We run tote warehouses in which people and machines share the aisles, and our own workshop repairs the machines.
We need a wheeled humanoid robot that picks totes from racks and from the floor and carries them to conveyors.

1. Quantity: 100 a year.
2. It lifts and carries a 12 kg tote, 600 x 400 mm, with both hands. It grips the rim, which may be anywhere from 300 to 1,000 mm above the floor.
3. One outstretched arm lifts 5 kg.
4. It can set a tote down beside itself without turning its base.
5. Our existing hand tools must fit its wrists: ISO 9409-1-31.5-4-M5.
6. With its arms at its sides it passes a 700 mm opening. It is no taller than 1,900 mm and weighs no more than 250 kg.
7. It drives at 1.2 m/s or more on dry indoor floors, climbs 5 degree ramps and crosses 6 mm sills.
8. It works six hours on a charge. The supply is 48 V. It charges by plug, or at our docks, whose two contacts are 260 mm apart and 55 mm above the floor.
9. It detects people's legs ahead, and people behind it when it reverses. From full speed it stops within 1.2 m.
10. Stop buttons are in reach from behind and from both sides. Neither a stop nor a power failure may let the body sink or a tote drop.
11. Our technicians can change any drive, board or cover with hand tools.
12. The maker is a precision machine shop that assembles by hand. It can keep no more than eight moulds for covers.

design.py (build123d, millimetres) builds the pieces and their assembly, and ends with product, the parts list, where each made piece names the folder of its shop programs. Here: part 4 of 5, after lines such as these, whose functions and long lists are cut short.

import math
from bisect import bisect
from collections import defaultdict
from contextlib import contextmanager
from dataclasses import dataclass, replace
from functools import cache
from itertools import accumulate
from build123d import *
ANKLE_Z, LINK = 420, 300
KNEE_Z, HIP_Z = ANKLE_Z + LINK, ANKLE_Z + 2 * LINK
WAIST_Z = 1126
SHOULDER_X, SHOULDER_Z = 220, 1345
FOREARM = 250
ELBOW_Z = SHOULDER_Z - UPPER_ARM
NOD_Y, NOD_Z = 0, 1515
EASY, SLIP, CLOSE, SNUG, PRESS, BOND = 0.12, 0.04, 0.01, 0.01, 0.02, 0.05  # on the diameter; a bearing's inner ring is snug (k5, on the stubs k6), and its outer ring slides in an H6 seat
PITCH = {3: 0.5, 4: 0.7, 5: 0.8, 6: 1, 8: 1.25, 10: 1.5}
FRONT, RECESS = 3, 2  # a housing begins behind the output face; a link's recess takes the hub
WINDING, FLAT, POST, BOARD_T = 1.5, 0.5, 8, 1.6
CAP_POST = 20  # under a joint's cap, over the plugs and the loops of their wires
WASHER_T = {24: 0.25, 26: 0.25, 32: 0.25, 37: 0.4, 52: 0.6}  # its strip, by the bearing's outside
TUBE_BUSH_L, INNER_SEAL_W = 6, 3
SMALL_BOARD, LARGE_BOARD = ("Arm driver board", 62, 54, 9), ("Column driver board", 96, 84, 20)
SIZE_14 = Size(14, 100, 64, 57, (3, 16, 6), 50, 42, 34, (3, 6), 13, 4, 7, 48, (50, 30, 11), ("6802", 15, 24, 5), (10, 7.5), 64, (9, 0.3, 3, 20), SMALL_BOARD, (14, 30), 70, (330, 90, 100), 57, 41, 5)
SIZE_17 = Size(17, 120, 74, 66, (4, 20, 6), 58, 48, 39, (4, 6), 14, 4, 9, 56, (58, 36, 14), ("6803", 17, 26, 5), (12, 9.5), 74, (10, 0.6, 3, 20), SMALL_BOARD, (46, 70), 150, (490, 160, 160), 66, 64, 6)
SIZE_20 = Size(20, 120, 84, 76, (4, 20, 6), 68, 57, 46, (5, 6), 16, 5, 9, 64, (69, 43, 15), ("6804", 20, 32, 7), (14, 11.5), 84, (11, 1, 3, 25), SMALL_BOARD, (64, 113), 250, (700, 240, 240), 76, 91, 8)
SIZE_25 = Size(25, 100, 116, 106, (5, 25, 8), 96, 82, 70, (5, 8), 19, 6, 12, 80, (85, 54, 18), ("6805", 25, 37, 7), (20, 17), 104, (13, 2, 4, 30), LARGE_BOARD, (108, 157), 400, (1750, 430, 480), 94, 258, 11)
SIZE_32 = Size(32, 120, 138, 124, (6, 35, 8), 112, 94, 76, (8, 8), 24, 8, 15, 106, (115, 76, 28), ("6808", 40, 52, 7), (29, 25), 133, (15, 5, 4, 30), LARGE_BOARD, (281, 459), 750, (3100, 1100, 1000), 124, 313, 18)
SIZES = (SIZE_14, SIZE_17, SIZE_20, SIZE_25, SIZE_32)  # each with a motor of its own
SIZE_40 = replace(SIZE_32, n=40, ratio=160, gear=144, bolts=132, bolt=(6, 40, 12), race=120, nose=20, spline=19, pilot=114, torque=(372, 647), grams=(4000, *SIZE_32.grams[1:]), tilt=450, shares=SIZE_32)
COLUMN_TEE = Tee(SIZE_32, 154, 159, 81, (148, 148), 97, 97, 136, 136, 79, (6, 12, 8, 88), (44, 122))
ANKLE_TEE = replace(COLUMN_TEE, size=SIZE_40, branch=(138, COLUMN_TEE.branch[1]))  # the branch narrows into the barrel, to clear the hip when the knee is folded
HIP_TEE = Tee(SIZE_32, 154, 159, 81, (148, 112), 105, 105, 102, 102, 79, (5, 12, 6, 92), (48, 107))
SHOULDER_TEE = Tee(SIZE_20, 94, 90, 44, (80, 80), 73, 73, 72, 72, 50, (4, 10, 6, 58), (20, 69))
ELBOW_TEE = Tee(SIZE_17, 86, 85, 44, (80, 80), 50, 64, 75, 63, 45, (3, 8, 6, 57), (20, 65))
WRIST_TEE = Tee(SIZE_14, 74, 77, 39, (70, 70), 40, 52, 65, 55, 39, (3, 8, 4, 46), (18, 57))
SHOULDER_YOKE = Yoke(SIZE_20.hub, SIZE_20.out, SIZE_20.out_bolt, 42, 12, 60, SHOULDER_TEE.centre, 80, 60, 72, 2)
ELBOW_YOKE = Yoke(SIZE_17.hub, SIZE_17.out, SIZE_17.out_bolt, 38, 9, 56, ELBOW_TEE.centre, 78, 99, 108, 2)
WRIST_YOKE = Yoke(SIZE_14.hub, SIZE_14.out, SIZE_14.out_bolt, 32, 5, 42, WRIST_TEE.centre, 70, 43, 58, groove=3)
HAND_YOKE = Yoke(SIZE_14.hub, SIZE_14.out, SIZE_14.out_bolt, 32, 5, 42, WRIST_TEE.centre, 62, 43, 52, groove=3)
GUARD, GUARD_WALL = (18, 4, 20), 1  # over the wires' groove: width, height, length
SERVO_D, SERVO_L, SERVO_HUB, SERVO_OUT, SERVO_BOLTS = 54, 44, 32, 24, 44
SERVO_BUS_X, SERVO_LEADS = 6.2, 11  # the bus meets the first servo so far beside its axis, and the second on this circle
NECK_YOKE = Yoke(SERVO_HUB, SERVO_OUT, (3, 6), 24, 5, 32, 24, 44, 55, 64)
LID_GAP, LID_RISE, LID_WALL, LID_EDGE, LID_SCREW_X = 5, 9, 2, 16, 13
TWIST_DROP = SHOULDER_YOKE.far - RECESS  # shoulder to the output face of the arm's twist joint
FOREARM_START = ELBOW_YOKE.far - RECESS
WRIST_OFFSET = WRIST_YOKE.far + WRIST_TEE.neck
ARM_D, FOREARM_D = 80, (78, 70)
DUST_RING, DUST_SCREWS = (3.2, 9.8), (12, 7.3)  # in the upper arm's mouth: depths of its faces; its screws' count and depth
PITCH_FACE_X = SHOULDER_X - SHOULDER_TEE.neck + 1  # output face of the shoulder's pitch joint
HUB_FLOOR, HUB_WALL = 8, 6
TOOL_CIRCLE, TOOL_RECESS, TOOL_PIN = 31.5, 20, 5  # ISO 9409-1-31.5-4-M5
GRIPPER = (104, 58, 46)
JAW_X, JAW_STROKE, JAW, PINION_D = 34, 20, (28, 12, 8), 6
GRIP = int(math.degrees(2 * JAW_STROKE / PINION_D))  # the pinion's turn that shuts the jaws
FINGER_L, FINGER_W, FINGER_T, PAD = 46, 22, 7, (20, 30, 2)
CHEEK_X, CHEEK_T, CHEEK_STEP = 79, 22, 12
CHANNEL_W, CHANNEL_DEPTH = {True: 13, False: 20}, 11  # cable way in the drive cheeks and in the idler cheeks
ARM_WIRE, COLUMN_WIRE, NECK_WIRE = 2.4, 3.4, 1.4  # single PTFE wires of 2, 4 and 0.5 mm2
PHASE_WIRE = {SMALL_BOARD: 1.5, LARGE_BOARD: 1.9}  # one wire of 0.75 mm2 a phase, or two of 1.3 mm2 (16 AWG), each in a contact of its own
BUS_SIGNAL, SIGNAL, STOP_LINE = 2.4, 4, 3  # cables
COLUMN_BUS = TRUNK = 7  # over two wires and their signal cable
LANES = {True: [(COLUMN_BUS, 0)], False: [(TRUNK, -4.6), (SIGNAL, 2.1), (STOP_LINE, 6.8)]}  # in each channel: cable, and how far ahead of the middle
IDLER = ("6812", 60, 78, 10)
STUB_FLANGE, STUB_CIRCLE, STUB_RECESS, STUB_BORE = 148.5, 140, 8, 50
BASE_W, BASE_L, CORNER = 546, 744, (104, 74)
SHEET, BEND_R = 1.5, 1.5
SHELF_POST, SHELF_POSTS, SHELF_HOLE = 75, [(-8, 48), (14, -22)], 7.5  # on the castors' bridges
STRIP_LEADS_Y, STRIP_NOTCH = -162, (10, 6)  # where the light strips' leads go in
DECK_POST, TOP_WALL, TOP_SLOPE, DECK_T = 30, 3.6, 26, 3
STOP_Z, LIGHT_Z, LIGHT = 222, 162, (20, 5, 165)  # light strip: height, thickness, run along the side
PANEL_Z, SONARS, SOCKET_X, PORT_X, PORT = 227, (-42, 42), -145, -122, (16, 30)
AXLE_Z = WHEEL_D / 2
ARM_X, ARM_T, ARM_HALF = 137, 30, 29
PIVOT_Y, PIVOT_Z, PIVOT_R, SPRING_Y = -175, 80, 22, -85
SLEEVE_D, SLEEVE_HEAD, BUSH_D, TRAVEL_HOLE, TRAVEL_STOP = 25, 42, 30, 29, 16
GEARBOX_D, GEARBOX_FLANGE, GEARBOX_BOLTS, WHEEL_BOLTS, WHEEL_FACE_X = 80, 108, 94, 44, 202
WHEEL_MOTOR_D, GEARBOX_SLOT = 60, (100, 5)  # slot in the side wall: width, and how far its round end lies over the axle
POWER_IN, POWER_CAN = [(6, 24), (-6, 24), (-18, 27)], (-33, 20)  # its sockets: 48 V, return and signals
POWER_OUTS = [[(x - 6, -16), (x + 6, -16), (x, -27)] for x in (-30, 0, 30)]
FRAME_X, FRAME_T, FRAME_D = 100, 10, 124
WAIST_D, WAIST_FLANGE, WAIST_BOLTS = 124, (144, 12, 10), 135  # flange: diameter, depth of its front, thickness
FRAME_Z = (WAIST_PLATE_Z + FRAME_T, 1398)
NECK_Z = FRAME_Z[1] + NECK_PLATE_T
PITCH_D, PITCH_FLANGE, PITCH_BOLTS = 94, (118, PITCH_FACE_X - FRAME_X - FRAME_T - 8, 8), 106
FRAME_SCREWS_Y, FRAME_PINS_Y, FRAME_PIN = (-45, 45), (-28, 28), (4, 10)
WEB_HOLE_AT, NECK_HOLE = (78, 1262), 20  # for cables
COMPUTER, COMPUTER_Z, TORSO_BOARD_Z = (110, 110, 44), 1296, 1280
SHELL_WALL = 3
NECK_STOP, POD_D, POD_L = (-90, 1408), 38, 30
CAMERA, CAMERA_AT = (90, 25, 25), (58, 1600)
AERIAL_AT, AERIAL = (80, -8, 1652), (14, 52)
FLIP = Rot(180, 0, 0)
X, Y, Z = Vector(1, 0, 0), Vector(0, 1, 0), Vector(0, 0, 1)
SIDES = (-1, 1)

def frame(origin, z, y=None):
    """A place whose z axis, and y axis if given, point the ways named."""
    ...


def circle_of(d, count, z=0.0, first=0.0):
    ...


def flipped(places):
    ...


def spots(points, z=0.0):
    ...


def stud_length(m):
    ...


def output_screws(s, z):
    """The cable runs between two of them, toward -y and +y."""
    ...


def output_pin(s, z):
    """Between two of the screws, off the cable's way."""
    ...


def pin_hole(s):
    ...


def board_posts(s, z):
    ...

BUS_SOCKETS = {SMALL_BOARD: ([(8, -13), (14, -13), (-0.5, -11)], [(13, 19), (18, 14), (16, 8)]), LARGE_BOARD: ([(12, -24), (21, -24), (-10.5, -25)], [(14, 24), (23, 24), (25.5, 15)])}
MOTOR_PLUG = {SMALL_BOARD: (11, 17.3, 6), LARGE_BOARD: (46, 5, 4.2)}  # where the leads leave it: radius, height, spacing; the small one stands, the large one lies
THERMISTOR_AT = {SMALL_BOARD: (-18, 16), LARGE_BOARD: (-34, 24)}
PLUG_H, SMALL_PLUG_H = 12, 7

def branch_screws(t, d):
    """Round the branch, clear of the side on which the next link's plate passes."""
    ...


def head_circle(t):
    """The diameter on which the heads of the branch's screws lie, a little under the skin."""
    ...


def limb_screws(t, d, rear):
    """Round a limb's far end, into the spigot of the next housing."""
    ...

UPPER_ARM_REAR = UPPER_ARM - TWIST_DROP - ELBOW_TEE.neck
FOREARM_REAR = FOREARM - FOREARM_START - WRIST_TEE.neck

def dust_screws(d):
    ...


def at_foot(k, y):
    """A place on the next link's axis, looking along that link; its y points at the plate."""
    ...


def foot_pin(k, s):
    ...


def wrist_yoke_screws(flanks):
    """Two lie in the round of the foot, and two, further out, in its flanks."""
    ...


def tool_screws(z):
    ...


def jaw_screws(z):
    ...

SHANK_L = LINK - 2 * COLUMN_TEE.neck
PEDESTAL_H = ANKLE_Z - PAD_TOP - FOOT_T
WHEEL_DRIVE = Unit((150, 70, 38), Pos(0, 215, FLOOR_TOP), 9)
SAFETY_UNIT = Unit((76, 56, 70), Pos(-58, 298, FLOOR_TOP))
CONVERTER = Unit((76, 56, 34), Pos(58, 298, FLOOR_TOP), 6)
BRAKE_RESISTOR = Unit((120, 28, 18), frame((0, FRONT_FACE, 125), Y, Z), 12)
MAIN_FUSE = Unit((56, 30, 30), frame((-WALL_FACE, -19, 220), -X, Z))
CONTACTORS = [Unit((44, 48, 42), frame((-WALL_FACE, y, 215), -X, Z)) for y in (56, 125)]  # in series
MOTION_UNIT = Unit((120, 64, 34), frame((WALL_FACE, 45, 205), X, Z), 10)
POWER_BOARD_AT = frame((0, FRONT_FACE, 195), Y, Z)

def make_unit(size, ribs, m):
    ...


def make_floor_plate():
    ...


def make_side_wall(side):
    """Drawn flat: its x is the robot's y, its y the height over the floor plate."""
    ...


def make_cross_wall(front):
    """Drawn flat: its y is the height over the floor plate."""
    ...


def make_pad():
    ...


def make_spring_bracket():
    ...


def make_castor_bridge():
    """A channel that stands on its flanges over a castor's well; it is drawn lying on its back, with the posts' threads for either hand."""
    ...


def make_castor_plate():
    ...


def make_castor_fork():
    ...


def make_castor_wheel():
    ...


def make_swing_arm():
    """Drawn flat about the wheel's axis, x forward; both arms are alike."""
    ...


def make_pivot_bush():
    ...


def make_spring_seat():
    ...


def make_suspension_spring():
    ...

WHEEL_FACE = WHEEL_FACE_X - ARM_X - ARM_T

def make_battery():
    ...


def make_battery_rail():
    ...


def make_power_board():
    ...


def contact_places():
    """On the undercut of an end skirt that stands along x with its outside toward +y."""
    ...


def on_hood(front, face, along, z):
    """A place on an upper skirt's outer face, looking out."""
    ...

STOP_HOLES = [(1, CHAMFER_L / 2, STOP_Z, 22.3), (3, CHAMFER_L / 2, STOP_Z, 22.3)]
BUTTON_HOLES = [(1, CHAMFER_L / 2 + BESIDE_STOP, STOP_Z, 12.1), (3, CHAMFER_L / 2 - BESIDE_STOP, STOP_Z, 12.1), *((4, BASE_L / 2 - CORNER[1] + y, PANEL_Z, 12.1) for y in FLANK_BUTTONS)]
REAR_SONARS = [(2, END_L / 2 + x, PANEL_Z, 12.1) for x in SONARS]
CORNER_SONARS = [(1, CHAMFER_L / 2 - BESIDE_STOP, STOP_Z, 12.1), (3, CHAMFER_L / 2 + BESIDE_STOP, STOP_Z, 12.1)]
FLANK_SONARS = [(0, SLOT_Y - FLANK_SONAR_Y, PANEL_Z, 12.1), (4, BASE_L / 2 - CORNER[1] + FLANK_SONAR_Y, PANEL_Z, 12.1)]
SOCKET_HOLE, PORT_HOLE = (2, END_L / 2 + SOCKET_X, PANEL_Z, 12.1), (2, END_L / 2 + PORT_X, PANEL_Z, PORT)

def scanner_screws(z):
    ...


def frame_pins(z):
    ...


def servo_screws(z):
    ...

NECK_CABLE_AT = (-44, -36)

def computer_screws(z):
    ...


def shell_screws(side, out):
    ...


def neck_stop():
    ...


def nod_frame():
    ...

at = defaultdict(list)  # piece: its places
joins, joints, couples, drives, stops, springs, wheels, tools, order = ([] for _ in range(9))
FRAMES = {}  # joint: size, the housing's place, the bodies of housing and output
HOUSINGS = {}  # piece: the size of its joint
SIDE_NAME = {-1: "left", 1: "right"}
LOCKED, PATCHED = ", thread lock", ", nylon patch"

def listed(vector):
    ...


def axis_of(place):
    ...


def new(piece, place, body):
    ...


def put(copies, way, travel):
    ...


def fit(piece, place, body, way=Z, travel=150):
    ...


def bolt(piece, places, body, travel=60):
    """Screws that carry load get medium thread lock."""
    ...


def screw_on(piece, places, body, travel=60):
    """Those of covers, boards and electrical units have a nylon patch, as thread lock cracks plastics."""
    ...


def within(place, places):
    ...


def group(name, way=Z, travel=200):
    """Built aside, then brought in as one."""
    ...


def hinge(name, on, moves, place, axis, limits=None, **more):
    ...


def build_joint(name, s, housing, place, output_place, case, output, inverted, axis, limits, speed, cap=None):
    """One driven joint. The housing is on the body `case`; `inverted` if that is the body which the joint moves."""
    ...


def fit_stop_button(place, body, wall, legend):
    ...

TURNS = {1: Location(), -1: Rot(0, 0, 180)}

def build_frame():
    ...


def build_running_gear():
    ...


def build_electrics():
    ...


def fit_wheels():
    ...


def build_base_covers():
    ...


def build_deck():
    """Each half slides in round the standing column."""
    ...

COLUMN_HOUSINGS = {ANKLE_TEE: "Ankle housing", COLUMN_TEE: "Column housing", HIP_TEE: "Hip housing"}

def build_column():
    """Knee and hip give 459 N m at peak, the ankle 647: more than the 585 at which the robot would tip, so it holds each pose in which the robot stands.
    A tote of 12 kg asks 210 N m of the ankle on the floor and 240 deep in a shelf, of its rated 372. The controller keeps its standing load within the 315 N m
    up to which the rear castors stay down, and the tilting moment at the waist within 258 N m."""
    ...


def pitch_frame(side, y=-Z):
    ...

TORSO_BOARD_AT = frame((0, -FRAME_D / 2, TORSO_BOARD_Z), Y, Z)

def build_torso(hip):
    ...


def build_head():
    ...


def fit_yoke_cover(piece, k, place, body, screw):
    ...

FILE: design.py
def fit_wire_guard(k, place, yoke, body):
    joins.append([fit("Wire guard", place * Pos(0, -k.near, -RECESS), body, place.y_axis.direction, 10), yoke, "glue"])


def arm_frames(side):
    """The places of an arm's housings and yokes."""
    x, inward = side * SHOULDER_X, -side * X
    roll, elbow, wrist = Vector(x, -SHOULDER_TEE.centre, SHOULDER_Z), Vector(x + side * ELBOW_TEE.centre, 0, ELBOW_Z), Vector(x + side * WRIST_TEE.centre, FOREARM, ELBOW_Z)
    twist, forearm, yaw = Vector(x, 0, SHOULDER_Z - TWIST_DROP), Vector(x, FOREARM_START, ELBOW_Z), Vector(x, FOREARM + WRIST_OFFSET, ELBOW_Z + WRIST_TEE.centre)
    return {"shoulder roll": (frame(roll, -Y, inward), frame(roll, -Y, Z)), "arm twist": (frame(twist, Z, inward), frame(twist, Z, Y)),
            "elbow": (frame(elbow, -inward, Z), frame(elbow, -inward, -Y)), "forearm twist": (frame(forearm, -Y, inward),) * 2,
            "wrist pitch": (frame(wrist, -inward, -Y),) * 2, "wrist yaw": (frame(yaw, Z, -Y),) * 2}


def build_arm(side):
    name, f = SIDE_NAME[side], arm_frames(side)
    shoulder, arm_yoke, upper, elbow_yoke, fore, wrist, hand = (f"{name} {link}" for link in ("shoulder", "shoulder yoke", "upper arm", "elbow yoke", "forearm", "wrist", "hand"))
    fit("Shoulder hub", pitch_frame(side, Y), shoulder, side * X, 20)
    bolt("Cap screw M5x16", within(pitch_frame(side, Y), output_screws(SIZE_20, HUB_FLOOR)), shoulder)
    with group(name + " shoulder roll", side * X, 40):
        build_joint(name + " shoulder roll", SIZE_20, "Shoulder housing", *f["shoulder roll"], shoulder, arm_yoke, False, -side * Y, (-15, 150), 120, SHOULDER_TEE)
    bolt("Countersunk screw M4x10", within(f["shoulder roll"][0], branch_screws(SHOULDER_TEE, head_circle(SHOULDER_TEE))), shoulder, 20)
    limbs = (("arm twist", SIZE_17, "Upper arm", upper, arm_yoke, "shoulder roll", SIZE_20, SHOULDER_YOKE, "Shoulder", -side, 150, "Cap screw M4x16", "Cap screw M5x20", "Tapping screw 2.9x25"),
             ("forearm twist", SIZE_14, "Forearm", fore, elbow_yoke, "elbow", SIZE_17, ELBOW_YOKE, "Elbow", side, 180, "Cap screw M3x12", "Cap screw M4x16", "Tapping screw 2.9x22"))
    ends = (("elbow", ELBOW_TEE, "Elbow housing", elbow_yoke, (-90, 45), 150, ARM_D, UPPER_ARM_REAR), ("wrist pitch", WRIST_TEE, "Wrist housing", wrist, (-80, 80), 180, FOREARM_D[1], FOREARM_REAR))
    for (twist, s, tube, limb, yoke_body, before, s_before, k, kind, fold, speed, foot_screw, plate_screw, lid_screw), (after, t, housing, next_body, limits, next_speed, d, rear) in zip(limbs, ends):
        yoke, along = f[before][1], axis_of(f[twist][0])
        with group(limb, axis_of(yoke), 30):
            build_joint(f"{name} {twist}", s, tube, *f[twist], limb, yoke_body, True, -along, (-160, 160), speed)
            if limb == upper:
                fit("Dust ring", f[twist][0], limb, along, 20)
                bolt("Countersunk screw M3x8", within(f[twist][0], dust_screws(ARM_D - 0.4)), limb, 15)
            fit(kind + " yoke", yoke, yoke_body, along, 20)
            bolt(foot_screw, within(f[twist][1], output_screws(s, k.far - k.near - RECESS)), yoke_body)
            fit(f"{kind} collar {'A' if fold > 0 else 'B'}", yoke, yoke_body, along, 160)
        bolt(plate_screw, within(yoke, output_screws(s_before, k.top)), yoke_body)
        fit_yoke_cover(kind + " lid", k, yoke, yoke_body, lid_screw)
        with group(f"{name} {after}", -along, 30):
            build_joint(f"{name} {after}", t.size, housing, *f[after], limb, next_body, False, X, limits, next_speed, t)
        bolt("Countersunk screw M3x8", within(f[twist][0], limb_screws(t, d, rear)), limb, 15)
    yoke = f["wrist pitch"][1]
    with group(name + " wrist yaw", side * X, 30):
        build_joint(name + " wrist yaw", SIZE_14, "Wrist housing", *f["wrist yaw"], wrist, hand, False, Z, (-60, 60), 180, WRIST_TEE)
        fit_wire_guard(WRIST_YOKE, yoke, fit("Wrist yoke", yoke, wrist, -Y, 30), wrist)
        bolt("Countersunk screw M3x8", within(yoke, wrist_yoke_screws(False)), wrist, 15)
        bolt("Countersunk screw M3x10", within(yoke, wrist_yoke_screws(True)), wrist, 15)
    bolt("Cap screw M3x12", within(yoke, output_screws(SIZE_14, WRIST_YOKE.top)), wrist)
    fit_yoke_cover("Wrist lid", WRIST_YOKE, yoke, wrist, "Cap screw M3x10" + PATCHED)
    yoke = f["wrist yaw"][1]
    flange = yoke * at_foot(HAND_YOKE, HAND_YOKE.far)
    with group(name + " tool flange", Z, 30):
        plate = fit("Tool flange yoke", yoke, hand)
        joins.append([fit("Dowel 5x10", flange * Pos(TOOL_CIRCLE / 2, 0, -5), hand, Y, 20), plate, "press"])
        fit_wire_guard(HAND_YOKE, yoke, plate, hand)
    bolt("Cap screw M3x12", within(yoke, output_screws(SIZE_14, HAND_YOKE.top)), hand)
    fit_yoke_cover("Hand lid", HAND_YOKE, yoke, hand, "Cap screw M3x10" + PATCHED)
    build_gripper(name, flange, hand)


def build_gripper(name, flange, hand):
    grip, shaft, travel = name + " grip", flange * Pos(0, 0, GRIPPER[2] - JAW[2] - 3), math.radians(PINION_D / 2)
    slides = {f"{name} {jaw}": flange * TURNS[side] * Pos(JAW_X, 0, GRIPPER[2]) for side, jaw in ((1, "first jaw"), (-1, "second jaw"))}
    case, pinion, *jaws = put([new("Gripper", flange, hand), new("Gripper pinion", shaft, grip), *(new("Gripper jaw", place, body) for body, place in slides.items())], Y, 30)
    bolt("Cap screw M5x16", within(flange, tool_screws(8)), hand)
    hinge(grip, hand, grip, shaft, axis_of(shaft), (0, GRIP))
    for (body, place), jaw in zip(slides.items(), jaws):
        root = place * Pos(0, 0, 2)
        with group(body + " finger", Y, 20):
            finger = fit("Finger", root, body)
            pad = root * frame((PAD[2] - JAW[0] / 2, 0, FINGER_L - PAD[1] / 2 - 1), -X, Z)
            joins.append([fit("Finger pad", pad, body, axis_of(pad), 10), finger, "glue"])
        bolt("Cap screw M3x12", within(root, jaw_screws(6)), body)
        joints.append({"name": body, "type": "slide", "on": hand, "moves": body, "at": listed(place.position), "axis": listed(-place.x_axis.direction), "range": [0, JAW_STROKE]})
        couples.append({"follows": body, "drive": grip, "ratio": round(travel, 5), "between": [jaw, pinion], "unit": True})
    drives.append({"joint": grip, "by": [case, pinion], "rated": 0.84, "peak": 1.2, "speed": 950, "brake": True})
    tools.append({"on": case, "at": listed((flange * Pos(0, 0, GRIPPER[2] + 2 + FINGER_L - PAD[1] / 2)).position), "payload_kg": 5})


def build_torso_covers():
    fit("Chest shell", Location(), "torso", Y, 160)
    with group("back shell", -Y, 160):
        fit("Back shell", Location(), "torso")
        fit_stop_button(neck_stop(), "torso", SHELL_WALL, 0)
    for side in SIDES:
        screw_on("Cap screw M4x10", shell_screws(side, SHELL_WALL), "torso")


def build_robot():
    build_frame()
    build_running_gear()
    build_electrics()
    fit_wheels()
    build_base_covers()
    hip = build_column()
    build_deck()
    build_torso(hip)
    build_head()
    for side in SIDES:
        build_arm(side)
    build_torso_covers()


BEND = 3.15  # radius, in diameters
CHANNEL_X = CHEEK_X + CHEEK_T - CHANNEL_DEPTH / 2
RED, ORANGE, SHEATH, PALE = "red rubber", "orange rubber", "black rubber", "light grey rubber"


def on(body, *points, place=Location()):
    return [(body, (place * Pos(point)).position) for point in points]


def cable(d, finish, *runs):
    """A cable from corner to corner, each corner rounded."""
    turns = [corner for run in runs for corner in run]
    ways = [(b[1] - a[1]).normalized() for a, b in zip(turns, turns[1:])]
    through = [(*turns[0], ways[0])]
    for (body, corner), before, after in zip(turns[1:], ways, ways[1:]):
        reach = BEND * d * math.tan(math.radians(before.get_angle(after)) / 2)
        through += [(body, corner - before * reach, before), (body, corner + after * reach, after)] if reach > 0.1 else [(body, corner, after)]
    through.append((*turns[-1], ways[-1]))
    return {"d": d, "finish": finish, "through": [[body, listed(point), listed(way)] for body, point, way in through]}


def strands(d, *runs, count=3):
    """Ways that lie against each other in a ring along one way."""
    turns = [corner for run in runs for corner in run]
    ways = [(b[1] - a[1]).normalized() for a, b in zip(turns, turns[1:])]
    for spot in circle_of(d / math.sin(math.pi / count), count):
        aside, strand = (frame((0, 0, 0), ways[0]) * spot).position, []
        for (body, corner), before, after in zip(turns, [ways[0], *ways], [*ways, ways[-1]]):
            mitre = aside.dot(after) / (1 + before.dot(after))
            strand.append((body, corner + aside - before * mitre))
            aside -= (before + after) * mitre
        yield strand


UNIT_PLUG = ([], [], [])  # a bus that ends at a bought unit


def bus(d, first, last, *runs):
    """48 V, its return, and the signal cable with safe rail, logic rail and CAN. They lie loose, with no common sheath, so that each twists by itself."""
    kinds = ((d, RED), (d, SHEATH), (BUS_SIGNAL, PALE))
    return [cable(*kind, a, strand, b[::-1]) for kind, a, strand, b in zip(kinds, first, strands(max(d, BUS_SIGNAL), *runs), last)]


def loop_height(d):
    return PLUG_H + BEND * d + 0.5


def plugs(body, top, socket, d):
    """Each wire from its plug up to the top of its loop; top is the board's upper face."""
    return [on(body, (*spot, PLUG_H), (*spot, loop_height(d)), place=top) for spot in socket]


def bus_wire(s):
    return ARM_WIRE if s.board == SMALL_BOARD else COLUMN_WIRE


def loop_depth(s):
    return s.board_back + loop_height(bus_wire(s))


def joint_plugs(name, from_bore):
    s, place, case, _ = FRAMES[name]
    return plugs(case, place * Pos(0, 0, -s.board_back) * FLIP, BUS_SOCKETS[s.board][from_bore], bus_wire(s))


def board_plugs(body, board, socket, d):
    return plugs(body, board * Pos(0, 0, POST + BOARD_T), socket, d)


def power_plug(board, spot):
    return (board * Pos(*spot, POST + BOARD_T + PLUG_H)).position


def joint_leads(name):
    """The three phases, the winding's thermistor and the brake's coil, through the notches to the board."""
    s, place, case, _ = FRAMES[name]
    (mouth, high, spacing), d, (x, y) = MOTOR_PLUG[s.board], PHASE_WIRE[s.board], THERMISTOR_AT[s.board]
    upright, plug = s.board == SMALL_BOARD, -s.board_back - high
    notch, top = (s.board[1] / 2 - 3, plug - BEND * d - 0.1) if upright else (mouth + 12, plug)
    rise = lambda aside: [(-s.lead_r, aside, -s.motor_end), (-s.lead_r, aside, -s.plate_end - 3), (-notch, aside, -s.brake_end)]
    into = lambda aside, row=0: [(-mouth, aside, top)] * upright + [(-mouth, aside, plug + row)]
    contacts = [(0, 0), (-spacing, 0), (spacing, 0)] if upright else [(k * spacing, row * spacing / 2) for k, row in ((-0.5, -1), (-1.5, -1), (-1.5, 1), (-0.5, 1), (1.5, 1), (1.5, -1))]
    phases = zip(strands(d, on(case, *rise(0), (-notch, 0, top), place=place), count=len(contacts)), contacts)
    coil, over = 2.5 - s.brake_end, -s.board_back - SMALL_PLUG_H
    return [*(cable(d, ORANGE, strand, on(case, *into(*contact), place=place)) for strand, contact in phases),
            cable(1.2, PALE, on(case, *rise(-3.8), (-notch, -3.8, over - 7), (x, -y, over - 7), (x, -y, over), place=place)),
            cable(1.4, RED, on(case, (3 - s.lead_r, 3.8, coil), (-max(notch, s.lead_r + 3), 3.8, coil), (-notch, 3.8, top), *into(spacing / 2), place=place))]


def through_tube(name, x=0.0):
    """From the loop over the board's bore to the output face."""
    s, place, case, output = FRAMES[name]
    return on(case, (x, 0, -loop_depth(s)), (x, 0, -s.board_face), place=place) + on(output, (x, 0, -8), place=place)


BUS_NOTCH = SMALL_BOARD[1] / 2 - 3


def through_port(name, t):
    """From a housing's branch, through the notches of brake and board."""
    s, place, case, _ = FRAMES[name]
    return on(case, (0, BUS_NOTCH + 1.5 * (s is SIZE_20), -t.centre - port_offset(t) - (s is SIZE_20)), (0, BUS_NOTCH, -loop_depth(s)), place=place)


def port_offset(t):
    """How far the arm's bus lies from the branch's axis."""
    return t.port[1] - 1 - t.centre


def over_yoke(k, place, body, drop, aside=0.0):
    """Under the lid to the window, then behind the foot to the next link's axis."""
    z = k.top + (LID_RISE - LID_WALL) / 2
    foot = [(0, -drop, -RECESS - GUARD[2] - 1), (aside, -drop - 2 * k.groove, -k.centre)] if aside else [(0, -drop, -k.centre)]
    return on(body, (0, 0, z), (0, -drop, z), *foot, place=place)


def down_limb(name, t, rear):
    """From a twist joint's board to the housing at the limb's end."""
    _, place, case, _ = FRAMES[name]
    return on(case, (0, port_offset(t), 1 - rear), place=place)


def arm_cables(side):
    name, f = SIDE_NAME[side], arm_frames(side)
    pitch, roll, twist, elbow, forearm, wrist, yaw = (f"{name} {joint}" for joint in ("shoulder pitch", *f))
    yoke = lambda k, joint, *more: over_yoke(k, f[joint][1], FRAMES[f"{name} {joint}"][3], *more)
    notch, bore = (lambda joint: joint_plugs(joint, False)), (lambda joint: joint_plugs(joint, True))
    hub = HUB_FLOOR + 3
    runs = [
        (board_plugs("torso", TORSO_BOARD_AT, POWER_OUTS[1 - side], ARM_WIRE), notch(pitch), on("torso", (side * 36, -10, 1264), (side * (PITCH_FACE_X - loop_depth(SIZE_20)), 0, 1312))),
        (bore(pitch), notch(roll), through_tube(pitch), on(f"{name} shoulder", (0, 0, hub), (0, port_offset(SHOULDER_TEE), hub), place=pitch_frame(side, Y)), through_port(roll, SHOULDER_TEE)),
        (bore(roll), bore(twist), through_tube(roll), yoke(SHOULDER_YOKE, "shoulder roll", SHOULDER_YOKE.near - 6), through_tube(twist)[::-1]),
        (notch(twist), notch(elbow), down_limb(twist, ELBOW_TEE, UPPER_ARM_REAR), through_port(elbow, ELBOW_TEE)),
        (bore(elbow), bore(forearm), through_tube(elbow), yoke(ELBOW_YOKE, "elbow", ELBOW_YOKE.near - 6), through_tube(forearm)[::-1]),
        (notch(forearm), notch(wrist), down_limb(forearm, WRIST_TEE, FOREARM_REAR), through_port(wrist, WRIST_TEE)),
        (bore(wrist), notch(yaw), through_tube(wrist), yoke(WRIST_YOKE, "wrist pitch", WRIST_YOKE.near, -side * port_offset(WRIST_TEE)), through_port(yaw, WRIST_TEE)),
        (bore(yaw), UNIT_PLUG, through_tube(yaw), yoke(HAND_YOKE, "wrist yaw", HAND_YOKE.near), on(f"{name} hand", (0, 0, -3), place=f["wrist yaw"][1] * at_foot(HAND_YOKE, HAND_YOKE.far))),
    ]
    return [wire for run in runs for wire in bus(ARM_WIRE, *run)]


def column_cables():
    """The drives' bus runs up the right side from board to board; trunk, signal cable and stop line run up the left side to the torso."""
    right, wheels_out, left = (board_plugs("base", POWER_BOARD_AT, socket, COLUMN_WIRE) for socket in POWER_OUTS)
    branch = lambda name: on(FRAMES[name][2], (8, 45, -loop_depth(SIZE_32) - 1), (8, 72, -COLUMN_TEE.port[1] - 2), place=FRAMES[name][1])
    inside = COLUMN_TEE.centre - SIZE_32.board_back - 20

    def up_the_left(y, across):
        """y: its lane in the cheeks; across: its place in the waist's tube."""
        rise = [(inside, y, 3), (inside, y, 50), (inside + 5, y, 70)]
        return (on("base", (-CHANNEL_X, y, ANKLE_Z - 3)) + on("shank", *rise, place=Pos(0, 0, ANKLE_Z)) + on("shank", *((u, v, -w) for u, v, w in rise[::-1]), place=Pos(0, 0, KNEE_Z))
                + on("thigh", (-CHANNEL_X, y, KNEE_Z + 3), (-CHANNEL_X, y, HIP_Z - 3))
                + on("pelvis", *rise[:2], (inside + 22, 2 * y, 70), (*across, 90), (*across, WAIST_Z - HIP_Z + 8), place=Pos(0, 0, HIP_Z)) + on("torso", (*across, WAIST_Z + 116)))

    (aside, high), lane, can = WEB_HOLE_AT, dict(LANES[False]), power_plug(TORSO_BOARD_AT, POWER_CAN)
    runs = [
        (wheels_out, UNIT_PLUG, on("base", (0, 192, 140), (0, 192, 94))),
        (right, joint_plugs("ankle", True), on("base", (62, 184, 187), (CHANNEL_X, 184, 187), (CHANNEL_X, 0, 187), (CHANNEL_X, 0, ANKLE_Z)), through_tube("ankle")[::-1]),
        (joint_plugs("ankle", False), joint_plugs("knee", False), branch("ankle"), branch("knee")[::-1]),
        (joint_plugs("knee", True), joint_plugs("hip", True), through_tube("knee"), on("thigh", (CHANNEL_X, 0, KNEE_Z), (CHANNEL_X, 0, HIP_Z)), through_tube("hip")[::-1]),
        (joint_plugs("hip", False), joint_plugs("waist", True), on("pelvis", (8, 52, -loop_depth(SIZE_32) - 1), place=FRAMES["hip"][1]), on("pelvis", (4.3, 0, HIP_Z + 90)), through_tube("waist", 4.3)[::-1]),
        (left, board_plugs("torso", TORSO_BOARD_AT, POWER_IN, COLUMN_WIRE), on("base", (-62, 184, 189), (-CHANNEL_X, 184, 189), (-CHANNEL_X, lane[TRUNK], 189)), up_the_left(lane[TRUNK], (-2.2, -4)),
         on("torso", (-2.2, -4, TORSO_BOARD_Z + POWER_IN[0][1]))),
    ]
    return [*(wire for run in runs for wire in bus(COLUMN_WIRE, *run)),
            cable(4, PALE, on("torso", can, (can.X, -22, can.Z), (20, 0, can.Z - 16), (20, 42, high + 7), (aside, 42, high + 7), (aside, 85, high + 7), (55, 85, high + 7))),  # three CAN pairs from the computer
            cable(SIGNAL, PALE, on("base", (147, 105, 212), (147, 176, 212), (99, 176, 204), (99, 100, 204), (0, lane[SIGNAL], 225), (-CHANNEL_X, lane[SIGNAL], 225)), up_the_left(lane[SIGNAL], (-4.6, 2.8)),
                  on("torso", (-10, 8, high - 6), (0, 34, high), (aside, 34, high), (aside, 85, high), (55, 85, high))),
            cable(STOP_LINE, RED, on("base", (-70, 280, 126), (-70, 280, 140), (-82, 170, 140), (-82, 170, 203), (-86, 100, 203), (-CHANNEL_X, 30, 236), (-CHANNEL_X, lane[STOP_LINE], 240)), up_the_left(lane[STOP_LINE], (-1, 6)),
                  on("torso", (-1, 6, 1275), (-14, 8, 1330), (-14, -34, 1360), (0, -58, 1372), (0, -58, NECK_STOP[1] - 12)))]  # safety controller to the back's stop button


def behind(hole, *depths, up=0.0):
    return [(on_hood(False, *hole[:3]) * Pos(0, up, -depth)).position for depth in depths]

def base_cables():
    plus, minus, safe, can = (power_plug(POWER_BOARD_AT, spot) for spot in (*POWER_IN, POWER_CAN))
    stop = lambda k, up: behind(STOP_HOLES[k], SHEET + 34, SHEET + 52, up=up)
    docks = zip((1, -1), within(TURNS[-1] * Pos(0, BASE_L / 2), contact_places()))
    button = lambda k, up, depth=34: behind(BUTTON_HOLES[k], 22, depth, up=up)
    notch = lambda s, y: [(s * (BASE_W / 2 + out), y, z) for out, z in ((3, LIGHT_Z + LIGHT[0] - 0.5), (3, 186), (-9, 186), (-9, 200))]
    strip_leads = ((STRIP_LEADS_Y + 2, 229), (STRIP_LEADS_Y - 2, 226))
    ways = [
        (6, RED, (-116, -190, 222), (-152, -190, 222), (-152, -47, 222)),  # battery's plug to fuse
        (6, RED, (-152, 9, 222), (-152, 34, 222)),  # fuse to first contactor
        (6, RED, (-152, 78, 222), (-152, 103, 222)),  # first contactor to second
        (6, RED, (-152, 147, 222), (-152, 190, 222), (plus.X, 190, plus.Z), plus),  # second contactor to power board
        (6, SHEATH, (-116, -190, 238), (-154, -190, 238), (-154, -140, 245), (-154, 197, 245), (minus.X, 197, minus.Z), minus),  # battery's plug to power board's minus
        (4, RED, (-150, 0, 205), (-150, 0, 178), (-150, 165, 178), (-110, 186, 150), (30, 282, 150), (30, 282, 90)),  # fuse to converter
        (4, SHEATH, (-116, -197, 238), (-161, -197, 238), (-161, -140, 244), (-161, 178, 244), (-120, 194, 134), (62, 256, 134), (62, 282, 120), (62, 282, 90)),  # battery's plug to converter's minus
        (4, SHEATH, (44, 312, 90), (44, 312, 142), (-30, 312, 142), (-30, 312, 126)),  # converter to safety controller
        (3, RED, (32, 320, 90), (32, 320, 139), (-24, 320, 139), (-24, 320, 126)),  # converter's fused 48 V to the safety controller's relays
        (4, SHEATH, (86, 282, 90), (86, 282, 130), (158, 170, 150), (158, 135, 185), (158, 105, 185)),  # converter to motion controller
        *((4, PALE, (x + 78, 278, 126), (x + 78, 278, 142), (x, 170, 150), (x, y, 160), (x, y, 191)) for x, y in ((-168, 56), (-160, 125))),  # safety controller to each contactor's coil and mirror contact
        (4, RED, (-44, 280, 126), (-44, 280, 172), (safe.X, 200, 172), (safe.X, 200, safe.Z), safe),  # to the power board: the safe rail from the safety controller's relays, and the logic rail from the terminal ahead of them
        (4, RED, (-56, 278, 126), (-56, 278, 144), (-56, 236, 144), (-60, 236, 94)),  # safety controller to the wheel drive's safe torque off and brake supply
        (3, PALE, (-30, 280, 126), (-30, 280, 139), (147, 160, 160), (147, 130, 195), (147, 105, 195)),  # safety controller to motion controller
        (3, PALE, (158, 105, 230), (158, 184, 232), (can.X, 184, can.Z + 6), can),  # motion controller's two CAN pairs
        (4, SHEATH, (45, 200, 94), (45, 200, 125), (45, 166, 125)),  # wheel drive to braking resistor
        *((4, PALE, (s * 181, 285, 250), (s * 130, 285, 250), (s * 130, 201, 250), (s * 130, 201, 168), (s * 10 - 58, 296, 168), (s * 10 - 58, 296, 126)) for s in SIDES),  # scanners
        (3, PALE, (-86, 296, 126), (-86, 296, 158), (-146, 196, 160), (-170, 166, 258), (-170, -210, 258), *stop(0, 6)[::-1]),  # stop buttons, in series
        (3, PALE, *stop(0, 0), (-140, -276, 256), (140, -276, 256), *stop(1, 0)[::-1]),
        *((1.4, PALE, (2 * s - 80, 316, 126), (2 * s - 80, 316, 178), (2 * s - 146, 206, 178), (s - 164, 174, 264 + s), (s - 164, -240, 264 + s), *button(0, 1.3 * s + 3, 40 + 2 * s)[::-1]) for s in SIDES),  # reset button
        *((1.4, PALE, *button(1, 2 * s), (150, -290, STOP_Z + 2 * s), (116, -290, STOP_Z + 2 * s)) for s in SIDES),  # power button to the battery's switch input
        *((1.4, PALE, *button(2, 2 * s), (190, -10, PANEL_Z + 2 * s), (169, -10, PANEL_Z + 2 * s)) for s in SIDES),  # mode button
        *((1.4, PALE, *button(3, 2 * s), (180, 30, 246 + s), (152, 196, 246 + s), (140, 198, 160 + s), (2 * s - 44, 318, 160 + s), (2 * s - 44, 318, 126)) for s in SIDES),  # brake release button
        *((3, PALE, *behind(hole, 22, 34), (x, -338, z), (-130, -338, z), (-175, -260, z), (-175, 160, z), (-150, 200, z - 92), (-91, y, z - 92), (-91, y, 126))
          for hole, x, y, z in zip(REAR_SONARS, SONARS, (304, 310), (256, 263))),  # ultrasonic sensors in the rear face
        *((3, PALE, *behind(flank, 22, 46), *behind(corner, 22, 46, up=-2)[::-1]) for flank, corner in zip(FLANK_SONARS, CORNER_SONARS)),  # the leads of each side's three are looped from one to the next
        *((3, PALE, *behind(corner, 22, 42, up=2), (s * 216, -282, 250), (s * 186, -326, 250), (s * 60, -332, 250), (s * 47, -332, PANEL_Z), (s * 45, -350, PANEL_Z)) for s, corner in zip(SIDES, CORNER_SONARS)),
        (4, RED, *behind(SOCKET_HOLE, 22, 36), (-145, -336, 170), (-100, -342, 140), (-100, -325, 140)),  # charging socket to battery
        *((4, RED, (dock * Pos(0, 0, -8)).position, (dock * Pos(0, 0, -22)).position, (s * 100, -350, 100), (s * 100, -325, 100)) for s, dock in docks),  # docking contacts to battery
        (4, PALE, *behind(PORT_HOLE, 22, 37), (-126, -330, 267), (-126, -284, 267), (160, -284, 267), (160, -76, 267), (158, -46, 230), (158, -15, 230)),  # service port to motion controller
        *((0.8, PALE, *notch(1, y), (165, -60, z), (165, -15, z)) for y, z in strip_leads),  # flat leads of the light strips
        *((0.8, PALE, *notch(-1, y), (-200, y, 250), (141, y, 250), (141, -60, z), (141, -15, z)) for y, z in strip_leads),
    ]
    leads = ((6.5, ORANGE, (97, 200, 88), 52), (4, PALE, (88, 188, 82), 30))  # phases; brake and encoder
    motors = [cable(d, finish, on("base", (s * 75, y, z), (s * x, y, z), (s * x, 110, z)), on(SIDE_NAME[s] + " swing arm", (s * plug, 70, AXLE_Z), (s * plug, WHEEL_MOTOR_D / 2, AXLE_Z))) for s in SIDES for d, finish, (x, y, z), plug in leads]
    return [*(cable(d, finish, on("base", *points)) for d, finish, *points in ways), *motors]


def head_cables():
    socket, top, (x, y) = board_plugs("torso", TORSO_BOARD_AT, POWER_OUTS[1], BUS_SIGNAL), COMPUTER_Z + COMPUTER[1] / 2, NECK_CABLE_AT
    nod = [on("head", (0, 0, -FRONT - SERVO_L), place=nod_frame() * spot) for spot in circle_of(SERVO_LEADS, 3, first=-90)]
    return [
        *bus(NECK_WIRE, socket, UNIT_PLUG, on("torso", (18, -20, 1280), (18, -26, 1360), (SERVO_BUS_X, 0, 1385), (SERVO_BUS_X, 0, NECK_Z))),  # to the neck's first servo
        *bus(NECK_WIRE, UNIT_PLUG, nod, on("torso", (-SERVO_BUS_X, 0, NECK_Z), (-SERVO_BUS_X, 0, 1391), (-22, 0, 1380), (-22, 0, 1362), (0, 0, 1362), (0, 0, 1420)),  # on through its bore to the second
             on("neck", (0, 0, 1472), (-42, 0, 1480), (-42, 0, NOD_Z)), on("head", (-31, 0, NOD_Z))),
        cable(4, SHEATH, on("torso", (-40, 85, top), (-40, 85, 1380), (x - 2, y, 1380), (x - 2, y, 1446), (-92, -48, 1450), (-76, -88, 1476)),  # the camera's loop
              on("head", (-30, -52, 1498), (-36, -44, 1570), (-38, 30, 1572), (-38, 44, CAMERA_AT[1]), (-38, *CAMERA_AT))),
        cable(2, PALE, on("torso", (-24, 85, top), (-24, 85, 1372), (x + 3, y - 2, 1372), (x + 3, y - 2, 1441), (-64, -70, 1443), (-36, -98, 1460), (-12, -84, 1486)),  # the aerial's loop
              on("head", (-20, -56, 1500), (-6, -56, 1560), (AERIAL_AT[0] - 10, AERIAL_AT[1], 1616), Vector(AERIAL_AT) - Z * 26, Vector(AERIAL_AT) - Z * 12)),
        *(cable(1.4, finish, on("torso", (46, y, top - COMPUTER[1]), (46, y, 1216), (28, y, 1216))) for finish, y in ((RED, 73), (SHEATH, 77))),  # speaker
    ]


def lay_cables():
    return [*base_cables(), *column_cables(), *head_cables(), *(c for side in SIDES for c in arm_cables(side)), *(c for name in FRAMES for c in joint_leads(name))]


# ================================================================ what each piece is
ALU, HARD_ALU, SHEET_ALU, CAST_ALU = "aluminium 6061-T6", "aluminium 7075-T6", "aluminium 5052-H32", "aluminium A356"
STEEL, SHEET_STEEL, BAND_RUBBER, SHELL_PLASTIC = "mild steel S235", "steel DC01", "rubber EPDM", "PC-ABS"
WHITE, BLACK, GREY, BRIGHT = "white paint", "black paint", "#8f9096 paint", "aluminium"


def made(material, finish, *names, **more):
    return {name: {"folder": name.lower().replace(" ", "_").replace("-", "_"), "material": material, "finish": finish} | more for name in names}


def bought(name, finish, material, grams, threads=()):
    return {"bought": name, "finish": finish, "material": material, "grams": round(grams, 1)} | ({"threads": list(threads)} if threads else {})


def thread(places, m, depth, male=False, pitch=None):
    return [{"male": male, "d": m, "pitch": pitch or PITCH[m], "from": listed(p.position), "to": listed((p * Pos(0, 0, -depth)).position)} for p in places]


def gear_pieces(s):
    n, grams = s.n, s.grams[0]
    gear = f"strain wave reducer size {n}, {s.ratio}:1, with crossed roller output bearing for {s.tilt} N m of tilt"
    return {f"Circular spline {n}": bought(gear, "steel", "steel", 0.33 * grams), f"Crossed-roller outer ring {n}": bought(gear, "steel", "steel", 0.3 * grams),
            f"Crossed-roller inner ring {n}": bought(gear, "steel", "steel", 0.24 * grams, thread(output_screws(s, 0), s.out_bolt[0], s.nose - 3)),
            f"Flexspline {n}": bought(gear, "steel", "steel", 0.03 * grams), f"Wave generator {n}": bought(gear, "steel", "steel", 0.1 * grams),
            f"Lip seal {n}": bought(gear, "black rubber", "rubber NBR", n / 10), f"Inner seal {n}": bought(gear, "black rubber", "rubber NBR", n / 20)}


def joint_pieces(s):
    n, (_, motor_g, brake_g) = s.n, s.grams
    motor = f"frameless servo motor {s.stator[0]} x {s.stator[2]}, 48 V {s.watts} W"
    brake = f"spring-applied brake 24 V {s.coil} W, held open at 12 V, {s.brake[1]} N m"
    return {f"Tube bush {n}": bought(f"thin-walled polymer plain bearing {s.tube[0]} x {s.bush_seat} x {TUBE_BUSH_L}", "dark grey plastic", "PPS", n / 80),
            f"Wave washer {s.bearing[2]}": bought(f"wave washer for a {s.bearing[2]} mm bearing, {WASHER_T[s.bearing[2]]} thick", "blackened steel", "spring steel", n / 40) | {"flexible": True},
            f"Stator {n}": bought(motor, "copper", "steel", 0.75 * motor_g), f"Rotor {n}": bought(motor, "blackened steel", "steel", 0.25 * motor_g),
            f"Brake {n}": bought(brake, "zinc steel", "steel", 0.94 * brake_g, thread(board_posts(s, -s.brake_end), 3, 6)),
            f"Brake disc {n}": bought(brake, "blackened steel", "steel", 0.02 * brake_g), f"Brake hub {n}": bought(brake, "steel", "steel", 0.04 * brake_g),
            f"Motor encoder ring {n}": bought(f"magnetic nonius encoder ring for a {s.drive_end} mm shaft", "blackened steel", "steel", n),
            f"Output encoder ring {n}": bought(f"magnetic absolute nonius encoder ring for a {s.tube[0] - 0.5} mm shaft", "blackened steel", "steel", n / 3),
            **made("steel C45", "blackened steel", f"Rotor shaft {n}"), **made(ALU, BRIGHT, f"End plate {n}", f"Cable tube {n}")}


def fasteners():
    standards = {"Cap screw": "ISO4762", "Countersunk screw": "ISO10642", "Button screw": "ISO7380", "Tapping screw": "TAPPING", "Dowel": "ISO2338"}
    pieces = {name: {"bought": f"{standards[kind]} {size}"} for name in at for kind, _, size in [name.partition(",")[0].rpartition(" ")] if kind in standards}
    pieces |= {name: bought("nylon " + name.lower(), "black plastic", "PA6", 1) for name in at if name.startswith("Cable bush")}
    pieces |= {name: bought("silicone " + name.lower(), "white rubber", "silicone", 0.2) for name in at if name.startswith(("Lead sleeve", "Wire grommet"))}
    for m, length, material, grams in ((3, POST, "brass", 1.8), (3, CAP_POST, "brass", 4.2), (4, DECK_POST, "brass", 9), (6, SHELF_POST, "steel", 50)):
        threads = thread([Location()], m, stud_length(m), True) + thread([Pos(0, 0, length)], m, 2 * m)
        pieces[f"Standoff M{m}x{length}"] = bought(f"hexagon standoff M{m} x {length}, male and female", "nickel", material, grams, threads)
    for bearing, grams in (*((s.bearing, 0) for s in SIZES[:4]), (SIZE_32.bearing, 32), (IDLER, 100)):
        for ring, share in (("outer", 0.65), ("inner", 0.35)):
            name = "sealed ball bearing {} {} x {} x {}".format(*bearing)
            pieces[f"Bearing {bearing[0]} {ring} ring"] = bought(name, "steel", "steel", share * grams) if grams else {"bought": f"BEARING {bearing[0]}"}
    return pieces


def all_pieces():
    castor, wheel_motor = "swivel castor 65 mm, 150 kg, polyurethane", "servo motor 48 V 400 W with encoder, 1.3 N m brake and 20:1 planetary wheel gearbox"
    servo, gripper = "servo actuator 48 V 30 W with 100:1 strain wave reducer and absolute encoder, 4 N m", "rack and pinion servo gripper actuator 48 V 20 W, 140 N, 40 mm stroke, with brake and encoder"
    scanner = "safety laser scanner 24 V 4 W, 270 degrees"
    return {
        **made(STEEL, BLACK, "Floor plate", "Left wall", "Right wall", "Rear cross wall", "Front cross wall", "Pedestal pad", "Spring bracket", "Castor bridge"),
        **made(ALU, BRIGHT, "Swing arm", "Spring seat", "Pedestal foot", "Shank tube", "Bearing stub", "Waist hub", "Shoulder hub", "Torso side", "Neck plate", "Finger", "Dust ring"),
        **made(ALU, WHITE, "Pedestal drive cheek", "Pedestal idler cheek", "Thigh drive cheek", "Thigh idler cheek", "Cross bar", "Upper arm", "Forearm", "Shoulder pitch housing"),
        **made(ALU, "black anodised aluminium", "Waist housing", "Waist plate", "Neck yoke"),
        **made(HARD_ALU, BRIGHT, "Shoulder yoke", "Elbow yoke", "Wrist yoke", "Tool flange yoke"),
        **made(CAST_ALU, WHITE, *COLUMN_HOUSINGS.values(), "Shoulder housing"), **made(CAST_ALU, GREY, "Elbow housing", "Wrist housing"),
        **made(SHEET_ALU, BRIGHT, "Deck carrier", "Front web", "Rear web", "Skirt rail"), **made(SHEET_ALU, WHITE, "Front deck", "Rear deck"),
        **made(SHEET_STEEL, WHITE, "Front skirt", "Rear skirt", "Side skirt", "Front hood", "Rear panel"), **made(SHEET_STEEL, BLACK, "Scanner shelf", "Scanner screen", "Scanner roof"),
        **made("phosphor bronze", "bronze", "Pivot bush"), **made("steel C45", "blackened steel", "Pivot sleeve", "Stop sleeve"), **made("spring steel", "blackened steel", "Suspension spring"),
        **made("acetal (POM)", "white plastic", "Battery rail"), **made("rubber EPDM", "black rubber", "End bumper", "Side bumper", "Corner bumper", "Bus grip", "Trunk grip"), **made("rubber NBR", "black rubber", "Finger pad"),
        **made(BAND_RUBBER, "#2f62e0 rubber", "Shank band", "Waist band"),
        **made("ABS", "#3c3f4a plastic", "Top cover"), **made("ABS", "white plastic", "Thigh cover"),
        **made(SHELL_PLASTIC, WHITE, "Skirt corner A", "Skirt corner B", "Chest shell", "Back shell"),
        **made("PA12", WHITE, "Pedestal cover", "Foot cover", "Shoulder lid", "Shoulder collar A", "Shoulder collar B", "Joint cap 20"),
        **made("PA12", WHITE, "Left jaw cover", "Right jaw cover", inside=BLACK),
        **made("PA12", GREY, "Elbow lid", "Elbow collar A", "Elbow collar B", "Wrist lid", "Hand lid", "Joint cap 17", "Joint cap 14"),
        **made("PA12", BLACK, "Torso floor", "Neck collar", "Helmet", "Ear cap"), **made("PA12", "grey plastic", "Head frame", "Wire guard"), **made("resin", "#202428 clear", "Visor"),
        **made("FR4", "green plastic", SMALL_BOARD[0], LARGE_BOARD[0], "Power board", "Torso power board"),
        **{name: piece for s in (*SIZES, SIZE_40) for name, piece in gear_pieces(s).items()},
        **{name: piece for s in SIZES for name, piece in joint_pieces(s).items()}, **fasteners(),
        "Castor plate": bought(castor, "zinc steel", "steel", 330), "Castor fork": bought(castor, "zinc steel", "steel", 270), "Castor wheel": bought(castor, "dark grey plastic", "polyurethane", 200),
        "Wheel motor": bought(wheel_motor, BLACK, "steel", 3900), "Wheel motor flange": bought(wheel_motor, "steel", "steel", 500, thread(circle_of(WHEEL_BOLTS, 6, WHEEL_FACE + 4), 6, 9)),
        "Drive wheel": bought("drive wheel 200 x 50, polyurethane tyre on an iron hub", "dark grey rubber", "cast iron", 3200),
        "Battery": bought("lithium battery pack 48 V 50 Ah in a steel case, with protection board, thermistor, switch input, a two-pole plug in its side and a switched, fused charging port", "blue paint", "steel", 24000),
        "Brake resistor": bought("braking resistor 5 ohm 100 W", BRIGHT, "aluminium", 160), "Wheel servo drive": bought("two-axis servo drive 48 V 2 x 15 A with safe torque off, brake outputs and brake chopper", BLACK, "aluminium", 520),
        "Safety controller": bought("two-channel safety controller 24 V 5 W, with contactor monitoring, speed monitoring and timed 6 A relay outputs", "yellow plastic", "PC", 280), "Voltage converter": bought("DC converter 48 V to 24 V 10 A with a 10 A input fuse", BRIGHT, "aluminium", 300),
        "Main fuse": bought("fuse 58 V 60 A in its holder", "black plastic", "PA6", 80), "Main contactor": bought("DC contactor 100 A with precharge and mirror contact, 24 V coil", "black plastic", "PA6", 300),
        "Motion controller": bought("motion controller 24 V 15 W with two CAN ports and Ethernet", "grey paint", "aluminium", 400), "Speaker": bought("speaker and microphone module 5 W", "black plastic", "ABS", 40),
        "Vision computer": bought("vision computer 24 V 40 W with three CAN ports, heat sink and fan", "dark grey paint", "aluminium", 750, thread(flipped(computer_screws(0)), 4, 9)),
        "Laser scanner": bought(scanner, "yellow plastic", "PC", 200, thread(scanner_screws(0), 4, 8)), "Laser scanner window": bought(scanner, "black plastic", "PC", 30),
        "Stop button": bought("emergency stop button 22 mm", "red plastic", "PA6", 18, thread([Location()], 22, 14, True, 1.5)), "Stop legend plate": bought("legend plate for a 22 mm stop button", "yellow plastic", "PC", 1),
        "Stop contact block": bought("stop button contact block, 2 NC, 24 V 2 A", "black plastic", "PA6", 20, thread([Location()], 22, 13, False, 1.5)),
        "Panel button": bought("snap-in push button 12 mm, 24 V", "light grey plastic", "PA6", 6), "Charging socket": bought("snap-in charging socket 58 V 10 A", "dark grey plastic", "PA6", 8),
        "Service port": bought("snap-in Ethernet and USB port", "dark grey plastic", "PA6", 14), "Charging contact": bought("snap-in docking contact 58 V 20 A", "black plastic", "PA6", 15),
        "Ultrasonic sensor": bought("snap-in safety ultrasonic sensor 24 V 1 W, lobe 120 x 40 degrees, 2.5 m", "light grey plastic", "PA6", 12),
        "Light strip": bought("flat LED strip in a PVC sleeve 20 x 5, 24 V 3 W", "#fffff0 plastic", "PVC", 35),
        "Neck servo": bought(servo, "black anodised aluminium", "aluminium", 260, thread(flipped(servo_screws(-FRONT - SERVO_L)), 3, 7)),
        "Neck servo output": bought(servo, "steel", "steel", 50, thread(output_screws(NECK_YOKE, 0), 3, 9)),
        "Gripper": bought(gripper, "black anodised aluminium", "aluminium", 560), "Gripper pinion": bought(gripper, "steel", "steel", 4),
        "Gripper jaw": bought(gripper, "steel", "steel", 30, thread(jaw_screws(2), 3, 7)),
        "Depth camera": bought("stereo depth camera, USB 5 V 3 W", BRIGHT, "aluminium", 75, thread(flipped(spots([(side * 22.5, 0) for side in SIDES])), 3, 6)),
        "Cable saddle": bought("self-adhesive cable saddle 20 x 20", "white plastic", "PA6", 1.5),
        "Aerial": bought("stub aerial 2.4 and 5 GHz", "#d8c070 plastic", "ABS", 10),
    }


def held(band, d, spot, position=None):
    """A round face that fits, by its diameter as drawn and a place on its axis; a number is a height on the z axis."""
    spot = (0, 0, spot) if isinstance(spot, (int, float)) else spot
    return {"at": listed(spot), "d": round(d, 2), "size": band, "ra": 0.8 if band[-1] in "56" else 1.6} | ({"position": position} if position else {})


def level(d, z, band=0.05):
    """A shoulder or end face whose place along the axis is held, by a diameter that lies on it."""
    return {"at": listed((d / 2, 0, z)), "place": band}


def output_fits(s, y=0.0, z=0.0, true=0.025):
    """A link's recess and dowel hole on a joint's output, whose face lies at z."""
    return [held("H7", s.hub, (0, y, z - 0.7), true), held("H7", pin_hole(s), output_pin(s, z + 2)[0].position + Y * y, 0.04)]


def tolerances():
    """Every pilot, spigot, bearing seat, press fit and dowel hole; the seats of one joint run true to each other within 0.03 (the stub's 0.04), and so do the shaft's ends.
    Along a joint's axis every shoulder is held from the end plate's seat: the wave washer keeps 0.1 or more of its squeeze, and the brake's disc 1.2 of its float."""
    fits, tees = defaultdict(list), {"Ankle housing": ANKLE_TEE, "Column housing": COLUMN_TEE, "Hip housing": HIP_TEE, "Shoulder housing": SHOULDER_TEE, "Elbow housing": ELBOW_TEE, "Wrist housing": WRIST_TEE}
    for s in SIZES:
        front, rear = -s.front_bearing - 2, -s.shoulder - 1
        fits[f"Rotor shaft {s.n}"] = [*(held("js6", s.drive_end, z, 0.03) for z in (-s.seat, -s.brake_end)), *(held("h5", s.journal, z) for z in (front, rear)), held("H7", s.bush_seat, -s.brake_end),
                                      held("h7", s.rotor_seat, -s.motor_end), *(level(s.journal + 1, z, 0.03) for z in (-s.motor, -s.shoulder)), level(s.drive_end + 0.2, -s.seat - 2), level(s.bush_seat + 1, -s.brake_end - 3)]
        fits[f"Cable tube {s.n}"] = [held("js6", s.tube_head, -4), held("h8", s.tube[0], -s.brake_end), held("js6", s.tube[0] - 0.5, -s.brake_end - 4.5), *(level(s.tube[1] + 1, z, 0.1) for z in (-0.2, -s.brake_end - 6))]
        fits[f"End plate {s.n}"] = [held("H6", s.bearing[2], rear, 0.02), held("h6", s.stator_seat - CLOSE, 0.7 - s.shoulder),
                                    *(level(d, z, 0.02) for d, z in ((s.stator_seat + 4, -s.shoulder), (s.bearing[2] - 1.5, -s.shoulder), (s.bearing[2] + 4, -s.plate_end)))]
    for housing, s in HOUSINGS.items():
        fits[housing] = [held("H6", s.bearing[2], -s.front_bearing - 2), held("H6", s.pilot, -s.seat - 1.5, 0.03), held("H6", s.stator_seat, -s.motor_end, 0.03),
                         level(s.stator_seat + 4, -s.shoulder, 0.03), level(s.bearing[2] - 1.5, -s.washer, 0.03), level(s.pilot + 2.5, -s.seat)]
    for housing, t in tees.items():
        fits[housing].append(held("h7", t.fit - SLIP, (0, t.tip - 2, -t.centre)) if t.tip > t.neck else held("H7", t.fit, (0, t.tip - 2, -t.centre)))
    for limb, t, rear in (("Upper arm", ELBOW_TEE, UPPER_ARM_REAR), ("Forearm", WRIST_TEE, FOREARM_REAR)):
        fits[limb].append(held("H7", t.fit, 2 - rear))
    for hub, s, t in (("Shoulder hub", SIZE_20, SHOULDER_TEE), ("Waist hub", SIZE_25, HIP_TEE)):
        fits[hub] = [*output_fits(s), held("h7", t.fit - SLIP, 2)]
    for yoke, k, recess in (("Shoulder yoke", SHOULDER_YOKE, SIZE_17.hub), ("Elbow yoke", ELBOW_YOKE, SIZE_14.hub), ("Wrist yoke", WRIST_YOKE, WRIST_TEE.fit), ("Tool flange yoke", HAND_YOKE, TOOL_RECESS)):
        fits[yoke] = [*output_fits(k), held("H7", recess, at_foot(k, k.far - 1.3).position)]
    for yoke, k, s in (("Shoulder yoke", SHOULDER_YOKE, SIZE_17), ("Elbow yoke", ELBOW_YOKE, SIZE_14)):
        fits[yoke].append(held("H7", pin_hole(s), foot_pin(k, s).position + Y * 2, 0.04))
    for link, axes, true in (("Pedestal", (0,), 0.03), ("Thigh", (-LINK / 2, LINK / 2), 0.035)):  # both cheeks of a link have their axes at the same places
        sole = [{"at": [14, -PEDESTAL_H, CHEEK_STEP / 2], "place": 0.02}] * (link == "Pedestal")
        fits[link + " drive cheek"] = [*(face for y in axes for face in output_fits(SIZE_32, y, RECESS, true)), *sole]
        fits[link + " idler cheek"] = [*(held("H7", IDLER[2], (0, y, 5), true) for y in axes), *sole]
    fits["Upper arm"].append(held("H9", SIZE_17.gear + 0.5, -SIZE_17.nose))
    fits["Waist housing"].append(held("h8", WAIST_D - EASY, -SIZE_25.seat))
    fits["Shoulder pitch housing"].append(held("h8", PITCH_D - EASY, -SIZE_20.motor))
    for housing in COLUMN_HOUSINGS.values():
        fits[housing].append(held("H7", STUB_FLANGE, STUB_RECESS / 2 - COLUMN_TEE.rear, 0.04))
    fits |= {"Bearing stub": [held("js6", IDLER[1] + SNUG, STUB_RECESS + 6, 0.02), held("h6", STUB_FLANGE - SLIP, 2)],
             "Shank tube": [held("h7", COLUMN_TEE.fit - SLIP, side * (SHANK_L / 2 + 2)) for side in SIDES],
             "Dust ring": [held("h9", SIZE_17.gear + 0.5 - EASY, -DUST_RING[0] - 1)],
             "Neck yoke": [held("H7", SERVO_HUB, spot) for spot in (-0.7, at_foot(NECK_YOKE, NECK_YOKE.far - 1.3).position)],
             "Waist plate": [held("H8", WAIST_D, FRAME_T / 2), *(held("H7", FRAME_PIN[0] - PRESS, place.position, 0.04) for place in frame_pins(FRAME_T / 2))],
             "Torso side": [held("H8", PITCH_D, FRAME_T / 2), *(held("H7", FRAME_PIN[0] + SLIP, (x, FRAME_Z[0] - SHOULDER_Z + 3, FRAME_T / 2), 0.04) for x in FRAME_PINS_Y)],
             "Swing arm": [held("H7", GEARBOX_D, ARM_T / 2), held("H7", BUSH_D, (PIVOT_Y, PIVOT_Z - AXLE_Z, ARM_T / 2))],
             "Pivot bush": [held("js6", BUSH_D + 2 * PRESS, ARM_T / 2), held("H7", SLEEVE_D, ARM_T / 2)], "Pivot sleeve": [held("h7", SLEEVE_D - 0.06, ARM_T / 2)]}
    return {piece: {"general": "ISO 2768-mK", "features": features} for piece, features in fits.items()}


def both_arms(**angles):
    return {f"{name} {joint.replace('_', ' ')}": angle for name in SIDE_NAME.values() for joint, angle in angles.items()}


SHOW = [
    {"move": {"roll": 400, "neck yaw": 30}, "seconds": 1.2},
    {"move": {"ankle": 50, "knee": -100, "hip": 70, "neck yaw": 0, "neck pitch": 30, **both_arms(shoulder_pitch=45, shoulder_roll=15, elbow=-35, forearm_twist=30, wrist_pitch=-35)}, "seconds": 1.8},
    {"move": both_arms(shoulder_roll=3, wrist_yaw=10, grip=GRIP - 40), "seconds": 0.7},
    {"move": {"ankle": 10, "knee": -20, "hip": 10, "neck pitch": 10, **both_arms(shoulder_pitch=15, elbow=-10, forearm_twist=0, wrist_pitch=-50, wrist_yaw=0)}, "seconds": 1.6},
    {"move": {"waist": 60, "neck yaw": 25, **both_arms(arm_twist=10, shoulder_pitch=40, elbow=-35)}, "seconds": 1.2},
]


if __name__ == "__main__":
    build_robot()
    assembly = Compound(children=[
        *[place * make_floor_plate() for place in at["Floor plate"]],  # Floor plate
        *[place * make_cross_wall(False) for place in at["Rear cross wall"]],  # Rear cross wall
        *[place * make_cross_wall(True) for place in at["Front cross wall"]],  # Front cross wall
        *[place * make_side_wall(-1) for place in at["Left wall"]],  # Left wall
        *[place * make_side_wall(1) for place in at["Right wall"]],  # Right wall
        *[place * make_pad() for place in at["Pedestal pad"]],  # Pedestal pad
        *[place * make_spring_bracket() for place in at["Spring bracket"]],  # Spring bracket
        *[place * make_castor_bridge() for place in at["Castor bridge"]],  # Castor bridge
        *[place * make_battery_rail() for place in at["Battery rail"]],  # Battery rail
        *[place * make_battery() for place in at["Battery"]],  # Battery
        *[place * make_unit(BRAKE_RESISTOR.size, BRAKE_RESISTOR.ribs, BRAKE_RESISTOR.screw[0]) for place in at["Brake resistor"]],  # Brake resistor
        *[place * make_unit(WHEEL_DRIVE.size, WHEEL_DRIVE.ribs, WHEEL_DRIVE.screw[0]) for place in at["Wheel servo drive"]],  # Wheel servo drive
        *[place * make_unit(SAFETY_UNIT.size, SAFETY_UNIT.ribs, SAFETY_UNIT.screw[0]) for place in at["Safety controller"]],  # Safety controller
        *[place * make_unit(CONVERTER.size, CONVERTER.ribs, CONVERTER.screw[0]) for place in at["Voltage converter"]],  # Voltage converter
        *[place * make_unit(MAIN_FUSE.size, MAIN_FUSE.ribs, MAIN_FUSE.screw[0]) for place in at["Main fuse"]],  # Main fuse
        *[place * make_unit(CONTACTORS[0].size, CONTACTORS[0].ribs, CONTACTORS[0].screw[0]) for place in at["Main contactor"]],  # Main contactor
        *[place * make_unit(MOTION_UNIT.size, MOTION_UNIT.ribs, MOTION_UNIT.screw[0]) for place in at["Motion controller"]],  # Motion controller
        *[place * make_power_board() for place in at["Power board"]],  # Power board
        *[place * make_castor_plate() for place in at["Castor plate"]],  # Castor plate
        *[place * make_castor_fork() for place in at["Castor fork"]],  # Castor fork
        *[place * make_castor_wheel() for place in at["Castor wheel"]],  # Castor wheel
        *[place * make_swing_arm() for place in at["Swing arm"]],  # Swing arm
        *[place * make_pivot_bush() for place in at["Pivot bush"]],  # Pivot bush
        *[place * make_spring_seat() for place in at["Spring seat"]],  # Spring seat
        *[place * make_suspension_spring() for place in at["Suspension spring"]],  # Suspension spring
